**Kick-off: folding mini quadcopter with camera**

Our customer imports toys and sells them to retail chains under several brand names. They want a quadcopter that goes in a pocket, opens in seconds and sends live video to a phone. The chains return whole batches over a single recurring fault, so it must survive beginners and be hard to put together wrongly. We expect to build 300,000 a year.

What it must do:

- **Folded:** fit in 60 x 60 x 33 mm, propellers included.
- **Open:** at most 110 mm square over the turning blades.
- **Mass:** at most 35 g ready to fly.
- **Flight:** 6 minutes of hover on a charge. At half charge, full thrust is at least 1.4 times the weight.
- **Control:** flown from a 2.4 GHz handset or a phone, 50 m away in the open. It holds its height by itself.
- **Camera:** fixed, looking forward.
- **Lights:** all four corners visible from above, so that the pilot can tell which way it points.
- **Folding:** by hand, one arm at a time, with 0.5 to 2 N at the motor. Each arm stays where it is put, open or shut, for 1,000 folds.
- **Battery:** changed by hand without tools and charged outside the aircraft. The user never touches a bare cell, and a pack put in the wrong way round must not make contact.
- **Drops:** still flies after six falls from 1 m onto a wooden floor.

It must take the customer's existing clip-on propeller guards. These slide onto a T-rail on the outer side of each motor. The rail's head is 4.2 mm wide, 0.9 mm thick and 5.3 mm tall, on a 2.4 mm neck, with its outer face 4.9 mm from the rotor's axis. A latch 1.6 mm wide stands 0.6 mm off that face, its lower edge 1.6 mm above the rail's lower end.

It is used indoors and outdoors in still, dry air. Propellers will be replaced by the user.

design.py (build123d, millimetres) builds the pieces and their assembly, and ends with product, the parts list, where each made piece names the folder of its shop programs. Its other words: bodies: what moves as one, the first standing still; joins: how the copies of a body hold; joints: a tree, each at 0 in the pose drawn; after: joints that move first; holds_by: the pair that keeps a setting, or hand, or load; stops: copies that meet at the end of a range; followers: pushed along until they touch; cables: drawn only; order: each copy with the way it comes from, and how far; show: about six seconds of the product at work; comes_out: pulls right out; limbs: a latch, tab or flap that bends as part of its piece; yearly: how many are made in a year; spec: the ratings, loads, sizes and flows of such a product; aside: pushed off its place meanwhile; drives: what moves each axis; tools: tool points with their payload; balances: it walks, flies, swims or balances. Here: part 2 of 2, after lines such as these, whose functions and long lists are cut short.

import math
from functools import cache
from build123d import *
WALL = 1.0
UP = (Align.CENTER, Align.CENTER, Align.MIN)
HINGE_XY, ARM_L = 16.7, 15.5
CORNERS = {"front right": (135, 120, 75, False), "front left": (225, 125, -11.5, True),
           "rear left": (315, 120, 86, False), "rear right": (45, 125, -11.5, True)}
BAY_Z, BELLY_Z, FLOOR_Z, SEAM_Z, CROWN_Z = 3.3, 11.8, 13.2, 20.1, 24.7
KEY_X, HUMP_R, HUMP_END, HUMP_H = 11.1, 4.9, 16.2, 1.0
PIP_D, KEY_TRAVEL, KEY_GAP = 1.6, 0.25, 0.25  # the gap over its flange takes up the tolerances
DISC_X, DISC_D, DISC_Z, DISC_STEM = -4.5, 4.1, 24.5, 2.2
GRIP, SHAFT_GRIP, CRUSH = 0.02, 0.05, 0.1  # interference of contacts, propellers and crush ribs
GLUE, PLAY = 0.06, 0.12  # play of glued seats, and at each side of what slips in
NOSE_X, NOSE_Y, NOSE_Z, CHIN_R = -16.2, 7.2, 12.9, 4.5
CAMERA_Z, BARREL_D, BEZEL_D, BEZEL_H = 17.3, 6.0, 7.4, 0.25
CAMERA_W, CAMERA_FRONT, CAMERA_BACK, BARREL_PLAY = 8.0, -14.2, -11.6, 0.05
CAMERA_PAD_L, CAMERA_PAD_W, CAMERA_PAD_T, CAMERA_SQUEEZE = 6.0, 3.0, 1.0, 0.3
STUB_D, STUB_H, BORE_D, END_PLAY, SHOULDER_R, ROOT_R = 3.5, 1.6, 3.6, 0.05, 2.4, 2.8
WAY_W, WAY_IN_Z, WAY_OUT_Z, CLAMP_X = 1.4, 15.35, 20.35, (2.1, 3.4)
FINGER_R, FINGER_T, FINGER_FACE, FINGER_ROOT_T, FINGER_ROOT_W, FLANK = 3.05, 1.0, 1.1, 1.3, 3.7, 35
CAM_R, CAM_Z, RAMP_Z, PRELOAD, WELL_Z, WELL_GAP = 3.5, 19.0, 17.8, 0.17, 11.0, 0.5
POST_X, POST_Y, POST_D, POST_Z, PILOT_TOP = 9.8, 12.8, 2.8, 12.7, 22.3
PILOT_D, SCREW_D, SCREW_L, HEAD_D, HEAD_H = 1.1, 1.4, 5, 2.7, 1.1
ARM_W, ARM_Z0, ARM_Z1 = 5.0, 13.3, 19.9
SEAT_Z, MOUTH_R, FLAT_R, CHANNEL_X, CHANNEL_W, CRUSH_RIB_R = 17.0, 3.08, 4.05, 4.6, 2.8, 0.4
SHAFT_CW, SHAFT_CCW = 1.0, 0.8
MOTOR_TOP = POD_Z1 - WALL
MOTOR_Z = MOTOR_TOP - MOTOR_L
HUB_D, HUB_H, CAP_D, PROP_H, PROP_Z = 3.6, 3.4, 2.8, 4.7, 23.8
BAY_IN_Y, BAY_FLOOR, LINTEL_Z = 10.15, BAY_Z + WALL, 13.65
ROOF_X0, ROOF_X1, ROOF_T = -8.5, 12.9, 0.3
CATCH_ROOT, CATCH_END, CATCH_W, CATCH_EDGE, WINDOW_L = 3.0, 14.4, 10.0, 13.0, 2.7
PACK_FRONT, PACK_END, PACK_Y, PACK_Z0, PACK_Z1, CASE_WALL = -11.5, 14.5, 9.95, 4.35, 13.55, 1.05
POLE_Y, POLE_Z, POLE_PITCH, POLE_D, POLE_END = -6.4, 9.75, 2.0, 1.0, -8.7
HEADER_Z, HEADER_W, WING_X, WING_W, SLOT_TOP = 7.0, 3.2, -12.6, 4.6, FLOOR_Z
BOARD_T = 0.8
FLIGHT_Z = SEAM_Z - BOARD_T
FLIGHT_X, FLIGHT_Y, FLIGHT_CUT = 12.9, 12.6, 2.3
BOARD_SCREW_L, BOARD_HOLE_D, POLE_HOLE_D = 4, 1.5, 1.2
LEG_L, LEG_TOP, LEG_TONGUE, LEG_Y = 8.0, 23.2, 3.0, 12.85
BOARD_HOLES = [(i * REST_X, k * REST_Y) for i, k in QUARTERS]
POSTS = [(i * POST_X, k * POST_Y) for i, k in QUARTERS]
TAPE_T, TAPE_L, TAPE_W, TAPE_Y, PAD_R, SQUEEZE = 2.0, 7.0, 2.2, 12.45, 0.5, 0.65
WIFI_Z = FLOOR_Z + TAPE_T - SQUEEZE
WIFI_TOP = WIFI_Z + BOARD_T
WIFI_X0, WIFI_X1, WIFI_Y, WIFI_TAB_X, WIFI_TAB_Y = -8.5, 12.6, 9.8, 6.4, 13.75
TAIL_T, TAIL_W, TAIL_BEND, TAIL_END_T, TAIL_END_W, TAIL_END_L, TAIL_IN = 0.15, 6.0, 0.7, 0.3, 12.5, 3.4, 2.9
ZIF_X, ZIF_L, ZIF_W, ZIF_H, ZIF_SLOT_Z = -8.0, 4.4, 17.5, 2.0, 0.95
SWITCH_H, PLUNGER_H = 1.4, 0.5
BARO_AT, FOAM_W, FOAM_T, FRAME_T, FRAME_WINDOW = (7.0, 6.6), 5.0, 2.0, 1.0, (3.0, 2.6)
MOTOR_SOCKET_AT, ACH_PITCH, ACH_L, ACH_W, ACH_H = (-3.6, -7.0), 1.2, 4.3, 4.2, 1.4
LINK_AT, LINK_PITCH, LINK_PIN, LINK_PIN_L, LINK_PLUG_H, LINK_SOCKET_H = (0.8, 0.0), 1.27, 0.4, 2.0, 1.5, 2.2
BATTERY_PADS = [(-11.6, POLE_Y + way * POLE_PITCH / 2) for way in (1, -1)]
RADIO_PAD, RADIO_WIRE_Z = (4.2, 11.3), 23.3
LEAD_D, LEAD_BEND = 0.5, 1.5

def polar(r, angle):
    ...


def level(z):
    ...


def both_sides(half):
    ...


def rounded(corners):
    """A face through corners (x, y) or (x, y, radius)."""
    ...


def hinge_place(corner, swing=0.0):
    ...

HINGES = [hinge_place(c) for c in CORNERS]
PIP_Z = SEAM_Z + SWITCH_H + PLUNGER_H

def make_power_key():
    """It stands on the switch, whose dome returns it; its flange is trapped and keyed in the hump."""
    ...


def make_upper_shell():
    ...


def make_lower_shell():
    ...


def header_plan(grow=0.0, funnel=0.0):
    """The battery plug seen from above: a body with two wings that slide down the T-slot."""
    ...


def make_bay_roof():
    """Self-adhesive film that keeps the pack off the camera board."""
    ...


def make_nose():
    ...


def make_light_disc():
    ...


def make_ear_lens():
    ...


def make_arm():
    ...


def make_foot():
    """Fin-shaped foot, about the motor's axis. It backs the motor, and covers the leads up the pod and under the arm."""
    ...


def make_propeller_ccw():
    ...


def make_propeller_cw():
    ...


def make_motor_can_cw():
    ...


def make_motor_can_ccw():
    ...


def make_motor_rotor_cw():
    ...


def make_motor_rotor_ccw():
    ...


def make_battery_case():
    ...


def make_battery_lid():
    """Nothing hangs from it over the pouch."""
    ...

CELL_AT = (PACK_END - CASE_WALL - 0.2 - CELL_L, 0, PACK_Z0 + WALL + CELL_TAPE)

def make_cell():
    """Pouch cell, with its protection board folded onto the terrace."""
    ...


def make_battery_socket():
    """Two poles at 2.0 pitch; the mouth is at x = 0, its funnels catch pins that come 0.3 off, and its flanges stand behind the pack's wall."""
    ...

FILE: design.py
@cache
def make_battery_plug():
    """Right-angle plug that hangs from the flight board by its two solder tails; its tapered end finds the T-slot."""
    with BuildPart() as p:
        loft([level(HEADER_Z) * header_plan(-0.15), level(HEADER_Z + 1) * header_plan()])
        extrude(level(HEADER_Z + 1) * header_plan(), FLIGHT_Z - HEADER_Z - 1)
        with Locations((BATTERY_PADS[0][0], POLE_Y, FLIGHT_Z - 2)):
            Box(2, HEADER_W + 0.6, 2, align=UP)
        with Locations(*[(x, y, FLIGHT_Z) for x, y in BATTERY_PADS]):
            Cylinder(POLE_D / 2, BOARD_T + 0.6, align=UP)
        with BuildSketch(Plane.YZ.offset(PACK_FRONT - 0.1)):
            with Locations((POLE_Y, POLE_Z)):
                with GridLocations(POLE_PITCH, 1, 2, 1):
                    Circle(POLE_D / 2)
        extrude(amount=POLE_END - PACK_FRONT + 0.1)
        chamfer(p.edges().group_by(Axis.X)[-1], 0.25)
    return p.part


def flight_outline():
    """It is notched for the camera, whose pad it presses, and cut back at the corners for the posts and the motors' leads."""
    x, y, notch, edge = FLIGHT_X, POST_Y - POST_D / 2 - 0.2, CAMERA_W / 2 + 0.15, CAMERA_BACK + CAMERA_PAD_T - CAMERA_SQUEEZE
    corner = [(x, y - FLIGHT_CUT), (x - FLIGHT_CUT, y), (POST_X - 1, y), (POST_X - 1.9, FLIGHT_Y)]
    return both_sides([(edge, notch - 0.6), (edge - 0.6, notch), (-x, notch), *[(-u, v) for u, v in corner], *reversed(corner)])


def wifi_outline():
    """Each tab has a notch for the tongue of a leg."""
    x, y = LEG_TONGUE / 2 + 0.2, LEG_Y - PLAY
    tab = [(WIFI_TAB_X, WIFI_Y, 0.5), (WIFI_TAB_X, WIFI_TAB_Y), (x + 0.15, WIFI_TAB_Y), (x, y + 0.6), (x, y, 0.5)]
    return both_sides([(WIFI_X0, WIFI_Y), *[(-u, *v) for u, *v in tab], *reversed(tab), (WIFI_X1, WIFI_Y)])


@cache
def make_flight_board():
    with BuildPart() as p:
        with BuildSketch():
            add(rounded(flight_outline()))
            with Locations(*BOARD_HOLES):
                Circle(BOARD_HOLE_D / 2, mode=Mode.SUBTRACT)
            with Locations(*BATTERY_PADS):
                Circle(POLE_HOLE_D / 2, mode=Mode.SUBTRACT)
        extrude(amount=BOARD_T)
    return p.part


@cache
def make_camera_board():
    with BuildPart() as p:
        extrude(rounded(wifi_outline()), BOARD_T)
    return p.part


@cache
def make_board_tape():
    with BuildPart() as p:
        with BuildSketch():
            RectangleRounded(TAPE_L, TAPE_W, PAD_R)
        extrude(amount=TAPE_T)
    return p.part


@cache
def make_foam_frame():
    with BuildPart() as p:
        with BuildSketch():
            RectangleRounded(FOAM_W, FOAM_W, PAD_R)
            RectangleRounded(*FRAME_WINDOW, PAD_R, mode=Mode.SUBTRACT)
        extrude(amount=FRAME_T)
    return p.part


@cache
def make_barometer_foam():
    with BuildPart() as p:
        with BuildSketch():
            RectangleRounded(FOAM_W, FOAM_W, PAD_R)
        extrude(amount=FOAM_T)
    return p.part


@cache
def make_camera():
    """Sensor holder, lens barrel and flexible tail; the optical axis is x."""
    r, front = BARREL_D / 2, NOSE_X + 0.1
    with BuildPart() as p:
        with Locations(((CAMERA_FRONT + CAMERA_BACK) / 2, 0)):
            Box(CAMERA_BACK - CAMERA_FRONT, CAMERA_W, CAMERA_W)
        with BuildSketch():
            Polygon((CAMERA_FRONT, 0), (CAMERA_FRONT, r), (front + 0.2, r), (front, r - 0.2), (front, r - 0.5), (front + 0.6, r - 0.7),
                    (front + 0.6, 0.9), (front + 1.3, 0.5), (front + 1.3, 0), align=None)
        revolve(axis=Axis.X)
        # The tail rises from the holder's foot, turns down in a slack loop, and ends in its stiffened contacts
        start, bottom, top, end = CAMERA_BACK + 0.5, 0.6 - CAMERA_W / 2, CAMERA_W / 2 - CAMERA_PAD_W - 0.3, WIFI_TOP + ZIF_SLOT_Z - CAMERA_Z
        tip, t = ZIF_X + TAIL_IN, TAIL_T / 2
        with BuildSketch(Plane.XZ):
            sides = [[(CAMERA_BACK, bottom + s), (start - s, bottom + s, 0.45 - s), (start - s, top + s, TAIL_BEND + s),
                      (start + 2 * TAIL_BEND + s, top + s, TAIL_BEND + s), (start + 2 * TAIL_BEND + s, end + s, TAIL_BEND - s), (tip, end + s)] for s in (t, -t)]
            add(rounded(sides[0] + sides[1][::-1]))
        extrude(amount=TAIL_W / 2, both=True)
        with Locations((tip - TAIL_END_L / 2, 0, end)):
            Box(TAIL_END_L, TAIL_END_W, TAIL_END_T)
    return p.part


@cache
def make_camera_pad():
    with BuildPart() as p:
        with BuildSketch():
            RectangleRounded(CAMERA_PAD_L, CAMERA_PAD_W, PAD_R)
        extrude(amount=CAMERA_PAD_T)
    return p.part


@cache
def make_camera_socket():
    """Its mouth is at x = 0; the slide lock is drawn shut on the tail."""
    with BuildPart() as p:
        with BuildSketch():
            add(rounded(both_sides([(0, ZIF_W / 2), (1.5, ZIF_W / 2), (1.5, ZIF_W / 2 - 0.6), (ZIF_L, ZIF_W / 2 - 0.6)])))
        extrude(amount=ZIF_H)
        with Locations((TAIL_IN / 2, 0, ZIF_SLOT_Z)):
            Box(TAIL_IN, TAIL_END_W + 0.1, TAIL_END_T - GRIP, mode=Mode.SUBTRACT)
    return p.part


@cache
def make_camera_lens():
    r, seat = BARREL_D / 2 - 0.7, NOSE_X + 0.7
    with BuildPart() as p:
        with BuildSketch():
            with BuildLine():
                Polyline((seat - 0.3, r), (seat, r), (seat, 0), (seat - 0.8, 0))
                TangentArc((seat - 0.8, 0), (seat - 0.3, r), tangent=(0, 1))
            make_face()
        revolve(axis=Axis.X)
    return p.part


@cache
def make_switch():
    with BuildPart() as p:
        Box(2.8, 4.2, SWITCH_H, align=UP)
        with Locations((0, 0, 0.6)):
            Cylinder(0.85, SWITCH_H, align=UP, mode=Mode.SUBTRACT)
    return p.part


@cache
def make_switch_plunger():
    with BuildPart() as p:
        with Locations((0, 0, 0.6 + KEY_TRAVEL)):
            Cylinder(0.8, SWITCH_H + PLUNGER_H - 0.6 - KEY_TRAVEL, align=UP)
    return p.part


@cache
def make_motor_socket():
    """JST ACH header: a tray with contact blades that takes its plug from above; the leads leave toward -x."""
    with BuildPart() as p:
        Box(ACH_L, ACH_W, ACH_H, align=UP)
        with Locations((0, 0, 0.2)):
            Box(ACH_L - 0.8, ACH_W - 1.2, ACH_H, align=UP, mode=Mode.SUBTRACT)
            with GridLocations(1, ACH_PITCH, 1, 2):
                Box(1.4, 0.2, 0.8, align=UP)
        with Locations((-ACH_L / 2, 0, 0.5)):
            with GridLocations(1, ACH_PITCH, 1, 2):
                Box(1, LEAD_D + 0.2, ACH_H, align=UP, mode=Mode.SUBTRACT)
    return p.part


@cache
def make_motor_plug():
    """It is small enough to thread through the arm's bore."""
    with BuildPart() as p:
        with Locations((0, 0, 0.2)):
            Box(ACH_L - 0.8 + GRIP, ACH_W - 1.2 + GRIP, ACH_H - 0.2, align=UP)
            with GridLocations(1, ACH_PITCH, 1, 2):
                Box(1.4, 0.2, 0.85, align=UP, mode=Mode.SUBTRACT)
    return p.part


@cache
def make_link_socket():
    with BuildPart() as p:
        Box(2 * LINK_PITCH, 3.0, LINK_SOCKET_H, align=UP)
        with GridLocations(LINK_PITCH, LINK_PITCH, 2, 2):
            with Locations((0, 0, 0.2)):
                Box(LINK_PIN - GRIP, LINK_PIN - GRIP, LINK_SOCKET_H, align=UP, mode=Mode.SUBTRACT)
            with Locations((0, 0, LINK_SOCKET_H - 0.3)):
                Cone(LINK_PIN / 2, LINK_PIN / 2 + 0.3, 0.3, align=UP, mode=Mode.SUBTRACT)
    return p.part


@cache
def make_link_plug():
    with BuildPart() as p:
        Box(2 * LINK_PITCH, 3.4, LINK_PLUG_H, align=UP)
        with GridLocations(LINK_PITCH, LINK_PITCH, 2, 2):
            Box(LINK_PIN, LINK_PIN, LINK_PLUG_H + LINK_PIN_L, align=UP)
        chamfer(p.edges().group_by(Axis.Z)[-1], 0.1)
    return p.part


def tapping_screw(length):
    """Pan-head tapping screw with a cross recess."""
    r = SCREW_D / 2
    with BuildPart() as p:
        with BuildSketch(Plane.XZ):
            add(rounded([(0, -length), (0.15, -length), (r, 1.1 - length), (r, 0), (HEAD_D / 2, 0), (HEAD_D / 2, HEAD_H, 0.5), (0, HEAD_H)]))
        revolve(axis=Axis.Z)
        with BuildSketch(level(0.4)):
            Rectangle(1.4, 0.35)
            Rectangle(0.35, 1.4)
        extrude(amount=1, mode=Mode.SUBTRACT)
    return p.part


@cache
def make_screw():
    return tapping_screw(SCREW_L)


@cache
def make_board_screw():
    return tapping_screw(BOARD_SCREW_L)


ARMS = {c: hinge_place(c, CORNERS[c][1]) for c in CORNERS}
PODS = {c: ARMS[c] * Pos(ARM_L, 0) for c in CORNERS}
PROPS = {c: Location((*tuple(PODS[c].position)[:2], PROP_Z), (0, 0, blades)) for c, (_, _, blades, _) in CORNERS.items()}
UNDER_BOARD = Location((0, 0, FLIGHT_Z), (180, 0, 0))
MOTOR_SOCKETS = {c: Rot(0, 0, CORNERS[c][0] - 225) * Pos(*MOTOR_SOCKET_AT) * UNDER_BOARD for c in CORNERS}
CAMERA_PAD = Location(Plane.YZ.offset(CAMERA_BACK)) * Pos(0, CAMERA_Z + (CAMERA_W - CAMERA_PAD_W) / 2)
CLOCKWISE = [c for c in CORNERS if CORNERS[c][3]]
ANTICLOCKWISE = [c for c in CORNERS if not CORNERS[c][3]]

if __name__ == "__main__":
    assembly = Compound(children=[
        Location() * make_upper_shell(),  # Upper shell-1
        Location() * make_lower_shell(),  # Lower shell-1
        Location() * make_nose(),  # Nose-1
        Location() * make_power_key(),  # Power key-1
        Pos(DISC_X, 0, DISC_Z) * make_light_disc(),  # Light disc-1
        *[place * make_ear_lens() for place in HINGES],  # Ear lens
        *[place * make_arm() for place in ARMS.values()],  # Arm
        *[place * make_foot() for place in PODS.values()],  # Foot
        *[PODS[c] * Pos(0, 0, MOTOR_Z) * make_motor_can_cw() for c in CLOCKWISE],  # Motor can CW
        *[PODS[c] * Pos(0, 0, MOTOR_Z) * make_motor_can_ccw() for c in ANTICLOCKWISE],  # Motor can CCW
        *[PODS[c] * Pos(0, 0, MOTOR_Z) * make_motor_rotor_cw() for c in CLOCKWISE],  # Motor rotor CW
        *[PODS[c] * Pos(0, 0, MOTOR_Z) * make_motor_rotor_ccw() for c in ANTICLOCKWISE],  # Motor rotor CCW
        *[PROPS[c] * make_propeller_cw() for c in CLOCKWISE],  # Propeller CW
        *[PROPS[c] * make_propeller_ccw() for c in ANTICLOCKWISE],  # Propeller CCW
        *[Location((x, y, BELLY_Z), (180, 0, 0)) * make_screw() for x, y in POSTS],  # Screw
        Pos(0, 0, FLIGHT_Z) * make_flight_board(),  # Flight board-1
        *[Location((x, y, FLIGHT_Z), (180, 0, 0)) * make_board_screw() for x, y in BOARD_HOLES],  # Board screw
        Pos(*BARO_AT, SEAM_Z) * make_foam_frame(),  # Foam frame-1
        Pos(*BARO_AT, SEAM_Z + FRAME_T) * make_barometer_foam(),  # Barometer foam-1
        Pos(KEY_X, 0, SEAM_Z) * make_switch(),  # Power switch-1
        Pos(KEY_X, 0, SEAM_Z) * make_switch_plunger(),  # Switch plunger-1
        *[place * make_motor_socket() for place in MOTOR_SOCKETS.values()],  # Motor socket
        *[place * make_motor_plug() for place in MOTOR_SOCKETS.values()],  # Motor plug
        Pos(*LINK_AT) * UNDER_BOARD * make_link_socket(),  # Link socket-1
        Pos(*LINK_AT, WIFI_TOP) * make_link_plug(),  # Link plug-1
        Pos(0, 0, WIFI_Z) * make_camera_board(),  # Camera board-1
        *[Pos(0, way * TAPE_Y, FLOOR_Z) * make_board_tape() for way in (1, -1)],  # Board tape
        Pos((ROOF_X0 + ROOF_X1) / 2, 0, LINTEL_Z) * make_bay_roof(),  # Bay roof-1
        Pos(ZIF_X, 0, WIFI_TOP) * make_camera_socket(),  # Camera socket-1
        CAMERA_PAD * make_camera_pad(),  # Camera pad-1
        Pos(0, 0, CAMERA_Z) * make_camera(),  # Camera-1
        Pos(0, 0, CAMERA_Z) * make_camera_lens(),  # Camera lens-1
        Location() * make_battery_plug(),  # Battery plug-1
        Location() * make_battery_case(),  # Battery case-1
        Location() * make_battery_lid(),  # Battery lid-1
        Pos(*CELL_AT) * make_cell(),  # Cell-1
        Pos(PACK_FRONT, POLE_Y, POLE_Z) * make_battery_socket(),  # Battery socket-1
    ])


def point(place, *xyz):
    return [round(v, 3) for v in (place * Pos(*xyz)).position]


def way(place, *xyz):
    return [round(v, 3) for v in ((place * Pos(*xyz)).position - place.position).normalized()]


def along(body, place, stations):
    return [[body, point(place, *at), way(place, *heading)] for at, heading in stations]


def motor_lead(corner, side):
    """From the end cap down into the foot, up the pod, over the arch that stores its spare length, through the clamp, up the hinge's
    axis and in to its plug. Folding only twists the pair on that axis: nothing is drawn out or pushed back."""
    y, rise, r, plug_z = (LEAD_D / 2 + 0.02) * side, ARM_L - FLAT_R + 0.45, LEAD_BEND, FLIGHT_Z - 0.8
    in_arm = [((rise + 2 * r, y, MOTOR_Z), (0, 0, -1)), ((rise + r, y, MOTOR_Z - r), (-1, 0, 0)), ((rise, y, MOTOR_Z), (0, 0, 1)),
              ((rise, y, ARM_Z0), (0, 0, 1)), ((rise - 1.2, y, 16.0), (-0.7, 0, 1)), ((rise - 3.4, y, ARM_Z1 - 2.8), (-1, 0, 0)),
              ((CHANNEL_X - 0.6, y, WAY_IN_Z), (-1, 0, 0)), ((r, y, WAY_IN_Z), (-1, 0, 0)), ((0, y, WAY_IN_Z + r), (0, 0, 1))]
    in_ear = [((0, y, WAY_OUT_Z - r), (0, 0, 1)), ((-r, y, WAY_OUT_Z), (-1, 0, 0)), ((-4.5, y, WAY_OUT_Z), (-1, 0, 0)),
              ((-8.4, y, plug_z), (-1, 0, 0)), ((-10.0, y, plug_z), (-1, 0, 0))]
    x, pole = MOTOR_SOCKET_AT[0] - ACH_L / 2, MOTOR_SOCKET_AT[1] - side * ACH_PITCH / 2
    in_body = [((x, pole, plug_z), (1, 0, 0)), ((x + 0.4, pole, plug_z), (1, 0, 0))]
    colours = ("red", "blue") if CORNERS[corner][3] else ("white", "black")
    return {"d": LEAD_D, "finish": f"{colours[side < 0]} plastic",
            "through": along(f"arm {corner}", ARMS[corner], in_arm) + along("body", hinge_place(corner), in_ear)
            + along("body", Rot(0, 0, CORNERS[corner][0] - 225), in_body)}


def antenna():
    """The receiver's quarter-wave wire, 30 long, which lies up under the deck, as far from the board as it can."""
    bends = [(2.6, 9.6, -0.4, 215), (-2, 8.4, 0, 180), (-6.5, 8.0, -0.5, 195), (-10, 3, -0.7, 265), (-10, -3, -0.7, 275), (-8, -7.2, -0.6, 320)]
    stations = [((*RADIO_PAD, SEAM_Z), (0, 0, 1)), *[((x, y, RADIO_WIRE_Z + z), (*polar(1, heading), 0)) for x, y, z, heading in bends]]
    return {"d": LEAD_D, "finish": "grey plastic", "through": along("body", Location(), stations)}


NUMBER = {c: k + 1 for k, c in enumerate(CORNERS)}
HAND = {c: f"CW-{CLOCKWISE.index(c) + 1}" if c in CLOCKWISE else f"CCW-{ANTICLOCKWISE.index(c) + 1}" for c in CORNERS}
CAN = {c: f"Motor can {HAND[c]}" for c in CORNERS}
ROTOR = {c: f"Motor rotor {HAND[c]}" for c in CORNERS}
PROPELLER = {c: f"Propeller {HAND[c]}" for c in CORNERS}
OPEN = {f"hinge {c}": CORNERS[c][1] for c in CORNERS}
BLACK = "#303133 plastic"
MOTOR = "coreless brushed DC motor 615, 3.7 V 0.58 A, 60000 rpm"
MOTOR_CW = f"{MOTOR}, {SHAFT_CW} mm shaft, clockwise"
MOTOR_CCW = f"{MOTOR}, {SHAFT_CCW} mm shaft, anticlockwise"
CAMERA = "camera module 720p 2.8 V, 8 x 8 mm, with 24-way flexible tail"
SWITCH = "tactile switch KMR231 4.2 x 2.8, 3 N, 32 V 50 mA"


def copies(name, count=4):
    return [f"{name}-{k + 1}" for k in range(count)]


def moulded(folder, material="ABS", finish=BLACK):
    return {"folder": folder, "material": material, "finish": finish}


def finger_limb(corner):
    place = hinge_place(corner)
    near, far = (point(place, -r, 0, 0) for r in (STUB_D / 2 + 0.02, 6.0))
    box = [[pick(near[0], far[0]), pick(near[1], far[1]), z] for pick, z in ((min, FLOOR_Z + 0.3), (max, SEAM_Z))]
    return {"name": f"detent {corner}", "of": "Lower shell-1", "box": box, "at": point(place, -FINGER_R - FINGER_T / 2, 0, WELL_Z + 1),
            "axis": way(place, 0, -1, 0), "range": [0, 5]}


product = {
    "name": "Folding mini quadcopter with WiFi camera",
    "yearly": 300000,
    "pieces": {
        "Upper shell": moulded("upper_shell"),
        "Lower shell": moulded("lower_shell"),
        "Nose": moulded("nose"),
        "Power key": moulded("power_key"),
        "Light disc": moulded("light_disc", "PC", "#8c8e91 plastic"),
        "Ear lens": moulded("ear_lens", "PC", "#55575b plastic"),
        "Arm": moulded("arm"),
        "Foot": moulded("foot"),
        "Propeller CW": moulded("propeller_cw", "PA6", "#3a3b3d plastic"),
        "Propeller CCW": moulded("propeller_ccw", "PA6", "#3a3b3d plastic"),
        "Battery case": moulded("battery_case"),
        "Battery lid": moulded("battery_lid"),
        "Flight board": {"folder": "flight_board", "material": "FR4", "finish": "green"},
        "Camera board": {"folder": "camera_board", "material": "FR4", "finish": "green"},
        "Foam frame": {"folder": "foam_frame", "material": "foam", "finish": "white foam"},
        "Barometer foam": {"folder": "barometer_foam", "material": "foam", "finish": "black foam"},
        "Board tape": {"folder": "board_tape", "material": "foam", "finish": "white foam"},
        "Camera pad": {"folder": "camera_pad", "material": "foam", "finish": "black foam"},
        "Bay roof": {"folder": "bay_roof", "material": "PET", "finish": "black plastic"},
        "Motor can CW": {"bought": MOTOR_CW, "material": "steel", "finish": "nickel", "grams": 1.5},
        "Motor can CCW": {"bought": MOTOR_CCW, "material": "steel", "finish": "nickel", "grams": 1.5},
        "Motor rotor CW": {"bought": MOTOR_CW, "material": "copper", "finish": "steel", "grams": 0.44},
        "Motor rotor CCW": {"bought": MOTOR_CCW, "material": "copper", "finish": "steel", "grams": 0.4},
        "Screw": {"bought": "TAPPING 1.4x5", "finish": "blackened steel"},
        "Board screw": {"bought": "TAPPING 1.4x4", "finish": "blackened steel"},
        "Power switch": {"bought": SWITCH, "material": "PA6", "finish": "steel", "grams": 0.04},
        "Switch plunger": {"bought": SWITCH, "material": "PA6", "finish": "black plastic", "grams": 0.01},
        "Motor socket": {"bought": "JST ACH header BM02B-ACHSS, 2 poles 2 A", "material": "PA6", "finish": "white plastic", "grams": 0.03},
        "Motor plug": {"bought": "JST ACH plug ACHR-02V, 2 poles 2 A", "material": "PA6", "finish": "white plastic", "grams": 0.03},
        "Link socket": {"bought": "low-profile socket strip 2 x 2, 1.27 mm pitch, surface mount, 1 A", "material": "PA6", "finish": "black plastic", "grams": 0.04},
        "Link plug": {"bought": "pin header 2 x 2, 1.27 mm pitch, surface mount, 1 A", "material": "PA6", "finish": "black plastic", "grams": 0.04},
        "Camera socket": {"bought": "FPC connector TE 2-1734839-4, 24 poles at 0.5 mm, with slide lock", "material": "PA6", "finish": "white plastic", "grams": 0.2},
        "Camera": {"bought": CAMERA, "material": "PC", "finish": "black plastic", "grams": 0.5},
        "Camera lens": {"bought": CAMERA, "material": "acrylic", "finish": "clear", "grams": 0.01},
        "Cell": {"bought": "lithium polymer cell 651723, 3.7 V 190 mAh, 30C (5.7 A) and 60C (11 A) for 10 s, with 10 A protection board and thermistor",
                 "material": "aluminium", "finish": "aluminium", "grams": 5.2},
        "Battery plug": {"bought": "battery connector plug, right-angle board mount, 2 poles of 1.0 mm at 2.0 mm, 9 A", "material": "PA6", "finish": "white plastic", "grams": 0.25},
        "Battery socket": {"bought": "battery connector socket, flanged, 2 poles of 1.0 mm at 2.0 mm, 9 A", "material": "PA6", "finish": "white plastic", "grams": 0.15},
    },
    "bodies": {
        "body": ["Upper shell-1", "Lower shell-1"],
        **{f"arm {c}": [f"Arm-{n}", f"Foot-{n}", CAN[c]] for c, n in NUMBER.items()},
        **{f"rotor {c}": [ROTOR[c], PROPELLER[c]] for c in CORNERS},
        "battery": ["Battery case-1", "Battery lid-1", "Cell-1", "Battery socket-1"],
        "key": ["Power key-1"],
        "plunger": ["Switch plunger-1"],
    },
    # The camera is held on the nose's collar by its pad, its tail by the socket's slide lock, and the camera board on the legs by its tapes
    "joins": [
        ["Nose-1", "Upper shell-1", "glue"], ["Light disc-1", "Upper shell-1", "glue"],
        *[[lens, "Upper shell-1", "glue"] for lens in copies("Ear lens")],
        *[[CAN[c], f"Arm-{n}", "press"] for c, n in NUMBER.items()],
        *[[f"Foot-{n}", f"Arm-{n}", "snap"] for n in NUMBER.values()],
        *[[PROPELLER[c], ROTOR[c], "press"] for c in CORNERS],
        *[[part, "Flight board-1", "solder"] for part in copies("Motor socket") + ["Link socket-1", "Power switch-1", "Battery plug-1"]],
        *[[part, "Camera board-1", "solder"] for part in ("Link plug-1", "Camera socket-1")],
        ["Camera pad-1", "Camera-1", "glue"], ["Bay roof-1", "Lower shell-1", "glue"],
        # The ACH plugs latch in their headers
        *[[f"Motor plug-{n}", f"Motor socket-{n}", "press"] for n in NUMBER.values()],
        ["Link plug-1", "Link socket-1", "press"], ["Foam frame-1", "Flight board-1", "glue"], ["Barometer foam-1", "Foam frame-1", "glue"],
        *[[tape, "Lower shell-1", "glue"] for tape in copies("Board tape", 2)],
        # The lid is welded by ultrasound, the socket soldered to the cell's protection board, and the cell taped to the floor
        ["Battery lid-1", "Battery case-1", "weld"],
        ["Battery socket-1", "Cell-1", "solder"], ["Cell-1", "Battery case-1", "glue"],
    ],
    "joints": [
        *[{"name": f"hinge {c}", "type": "hinge", "on": "body", "moves": f"arm {c}", "at": point(ARMS[c], 0, 0, ARM_Z0), "axis": [0, 0, -1],
           "range": [0, CORNERS[c][1]], "holds_by": ["Lower shell-1", f"Arm-{n}"]} for c, n in NUMBER.items()],
        *[{"name": f"rotor {c}", "type": "hinge", "on": f"arm {c}", "moves": f"rotor {c}", "at": point(PODS[c], 0, 0, MOTOR_TOP),
           "axis": [0, 0, -1 if c in CLOCKWISE else 1], "after": OPEN} for c in CORNERS],
        {"name": "battery", "type": "slide", "on": "body", "moves": "battery", "at": [0, 0, POLE_Z], "axis": [1, 0, 0], "range": [0, 30],
         "comes_out": True, "after": OPEN, "holds_by": ["Lower shell-1", "Battery case-1"]},
        # The key stands on the switch's dome, which returns it
        {"name": "power key", "type": "slide", "on": "body", "moves": "key", "at": [KEY_X, 0, CROWN_Z], "axis": [0, 0, -1],
         "range": [-KEY_GAP, KEY_TRAVEL], "holds_by": "hand"},
        {"name": "switch", "type": "slide", "on": "body", "moves": "plunger", "at": [KEY_X, 0, PIP_Z], "axis": [0, 0, -1], "range": [0, KEY_TRAVEL]},
    ],
    "limbs": [
        *[finger_limb(c) for c in CORNERS],
        {"name": "battery catch", "of": "Lower shell-1", "box": [[CATCH_ROOT + 0.3, -CATCH_W / 2 - 0.3, BAY_Z - 0.1], [CATCH_END + 0.1, CATCH_W / 2 + 0.3, BAY_FLOOR + 0.1]],
         "at": [CATCH_ROOT + 0.3, 0, BAY_Z + WALL / 2], "axis": [0, 1, 0], "range": [0, 5.5]},
    ],
    "followers": [
        *[{"joint": f"detent {c}", "between": [f"detent {c}", f"Arm-{n}"], "toward": -1} for c, n in NUMBER.items()],
        {"joint": "battery catch", "between": ["battery catch", "Battery case-1"], "toward": -1},
        {"joint": "switch", "between": ["Switch plunger-1", "Power key-1"], "toward": -1},
    ],
    "stops": [
        *[{"joint": f"hinge {c}", "at": at, "between": [f"Arm-{n}", "Lower shell-1"]} for c, n in NUMBER.items() for at in (0, CORNERS[c][1])],
        {"joint": "power key", "at": -KEY_GAP, "between": ["Power key-1", "Upper shell-1"]},
        {"joint": "battery", "at": 0, "between": ["Battery case-1", "Lower shell-1"]},
    ],
    # Direct drive. At 3.7 V the motor gives its rated 0.3 mN m at 40,000 rpm, and stalls at an estimated 0.9 mN m.
    # With its propeller it hovers at 21,000 rpm, 0.27 mN m and 0.49 A. Full throttle, after the sag in 0.12 ohm of cell, protection and plug,
    # is 28,000 rpm, 0.8 A and 12.7 gf on a fresh cell and 11.3 gf at half charge: 1.75 and 1.55 times the weight.
    "drives": [{"joint": f"rotor {c}", "by": [CAN[c], ROTOR[c]], "rated": 0.0003, "peak": 0.0009, "speed": 240000, "brake": False}
               for c in CORNERS],
    "tools": [{"on": "Camera-1", "at": [NOSE_X, 0, CAMERA_Z], "payload_kg": 0}],
    "balances": True,
    # Rails. VBAT: the cell, 3.7 V, 5.7 A and 11 A for 10 s, by the 9 A battery plug, whose outer pole is plus; it returns by a 5 milliohm shunt on the flight board.
    #   It gives 1.6 A in hover, 3.5 A at full throttle and 6.7 A with all four motors stalled; the controller cuts a stall after 0.2 s.
    #   Toward the end of the charge it caps the throttle, so that the rail stays over 3.15 V, and then lands.
    #   +3V0: MCP1700 on the flight board, 0.25 A, for controller, motion sensor, barometer, receiver and lights.
    #   +3V3: TLV62569 step-down on the camera board, 2 A, fed by the link. Fully on it loses 0.07 V, so the ESP32 keeps its 3.0 V.
    #   +2V8 and +1V2: MIC5504, 0.3 A each, for the camera.
    # Motors: each 0.8 A at full throttle and 1.6 A stalled, by its own pair and ACH plug (2 A) from an AO3400A (5.7 A) with a flyback diode. No brakes or encoders.
    # Sensors: MPU-6050 and BMP280 on the flight board's I2C, INA180 on the shunt; the camera by its tail to the ESP32, which talks by the link.
    #   The controller switches the INA180's supply off before it sleeps.
    # Power key: wakes the controller. It also drives the break input of the motors' timer, which shuts all four gates without the firmware.
    "cables": [*[motor_lead(c, side) for c in CORNERS for side in (1, -1)], antenna()],

    # It is built in the upper shell, laid on its back.
    "order": [
        {"put": ["Upper shell-1"]},
        {"put": copies("Ear lens"), "from": [0, 0, 1], "travel": 8},
        {"put": ["Power key-1"], "from": [0, 0, -1], "travel": 14},
        {"group": "flight unit", "steps": [
            {"put": ["Flight board-1"]},
            {"put": ["Power switch-1", "Switch plunger-1"], "from": [0, 0, 1], "travel": 5},
            {"put": copies("Motor socket") + ["Link socket-1", "Battery plug-1"], "from": [0, 0, -1], "travel": 5},
            {"put": ["Foam frame-1"], "from": [0, 0, 1], "travel": 5},
            {"put": ["Barometer foam-1"], "from": [0, 0, 1], "travel": 5}]},
        {"put": ["@flight unit"], "from": [0, 0, -1], "travel": 15},
        {"put": copies("Board screw"), "from": [0, 0, -1], "travel": 15},
        *[step for c, n in NUMBER.items() for step in (
            {"group": f"arm {c}", "steps": [
                {"put": [f"Arm-{n}"]},
                {"put": [CAN[c], ROTOR[c]], "from": [0, 0, -1], "travel": 25},
                {"put": [f"Foot-{n}"], "from": [0, 0, -1], "travel": 12}]},
            {"put": [f"@arm {c}"], "from": [0, 0, -1], "travel": 20})],
        {"put": copies("Motor plug"), "from": [0, 0, -1], "travel": 20},
        {"group": "camera unit", "steps": [
            {"put": ["Camera board-1"]},
            {"put": ["Camera socket-1", "Link plug-1"], "from": [0, 0, 1], "travel": 5},
            {"put": ["Camera-1", "Camera lens-1"], "from": [-1, 0, 0], "travel": 6},
            {"put": ["Camera pad-1"], "from": [1, 0, 0], "travel": 25}]},
        {"put": ["@camera unit"], "from": [0, 0, -1], "travel": 22},
        {"put": ["Nose-1"], "path": [[-3, 0, 0], [0, 0, 18]], "aside": {part: [0, 0, -16] for part in ("Arm-1", "Foot-1", CAN["front right"], ROTOR["front right"])}},
        {"put": ["Light disc-1"], "from": [0, 0, 1], "travel": 6},
        {"group": "belly", "steps": [
            {"put": ["Lower shell-1"]},
            {"put": ["Bay roof-1"], "from": [0, 0, 1], "travel": 12},
            {"put": copies("Board tape", 2), "from": [0, 0, 1], "travel": 12}]},
        {"put": ["@belly"], "from": [0, 0, -1], "travel": 25},
        {"put": copies("Screw"), "from": [0, 0, -1], "travel": 15},
        {"group": "pack", "steps": [
            {"put": ["Battery case-1"]},
            {"put": ["Cell-1"], "from": [0, 0, 1], "travel": 10},
            {"put": ["Battery socket-1"], "from": [0, 0, 1], "travel": 8},
            {"put": ["Battery lid-1"], "from": [0, 0, 1], "travel": 5}]},
        # The pack goes in as its user puts it in, with the arms open
        {"put": ["@pack"], "from": [1, 0, 0], "travel": 35},
        {"put": copies("Propeller CW", 2), "from": [0, 0, 1], "travel": 8},
        {"put": copies("Propeller CCW", 2), "from": [0, 0, 1], "travel": 8},
    ],
    "show": [
        {"move": OPEN, "seconds": 2},
        {"move": {"power key": KEY_TRAVEL}, "seconds": 0.3},
        {"move": {"power key": 0}, "light": True, "seconds": 0.3},
        {"move": {f"rotor {c}": 3600 for c in CORNERS}, "light": True, "seconds": 3.5, "steady": True},
    ],
    "spec": {"grams": 29, "volts": 3.7, "watts": 6, "run_hours": 0.1},
}
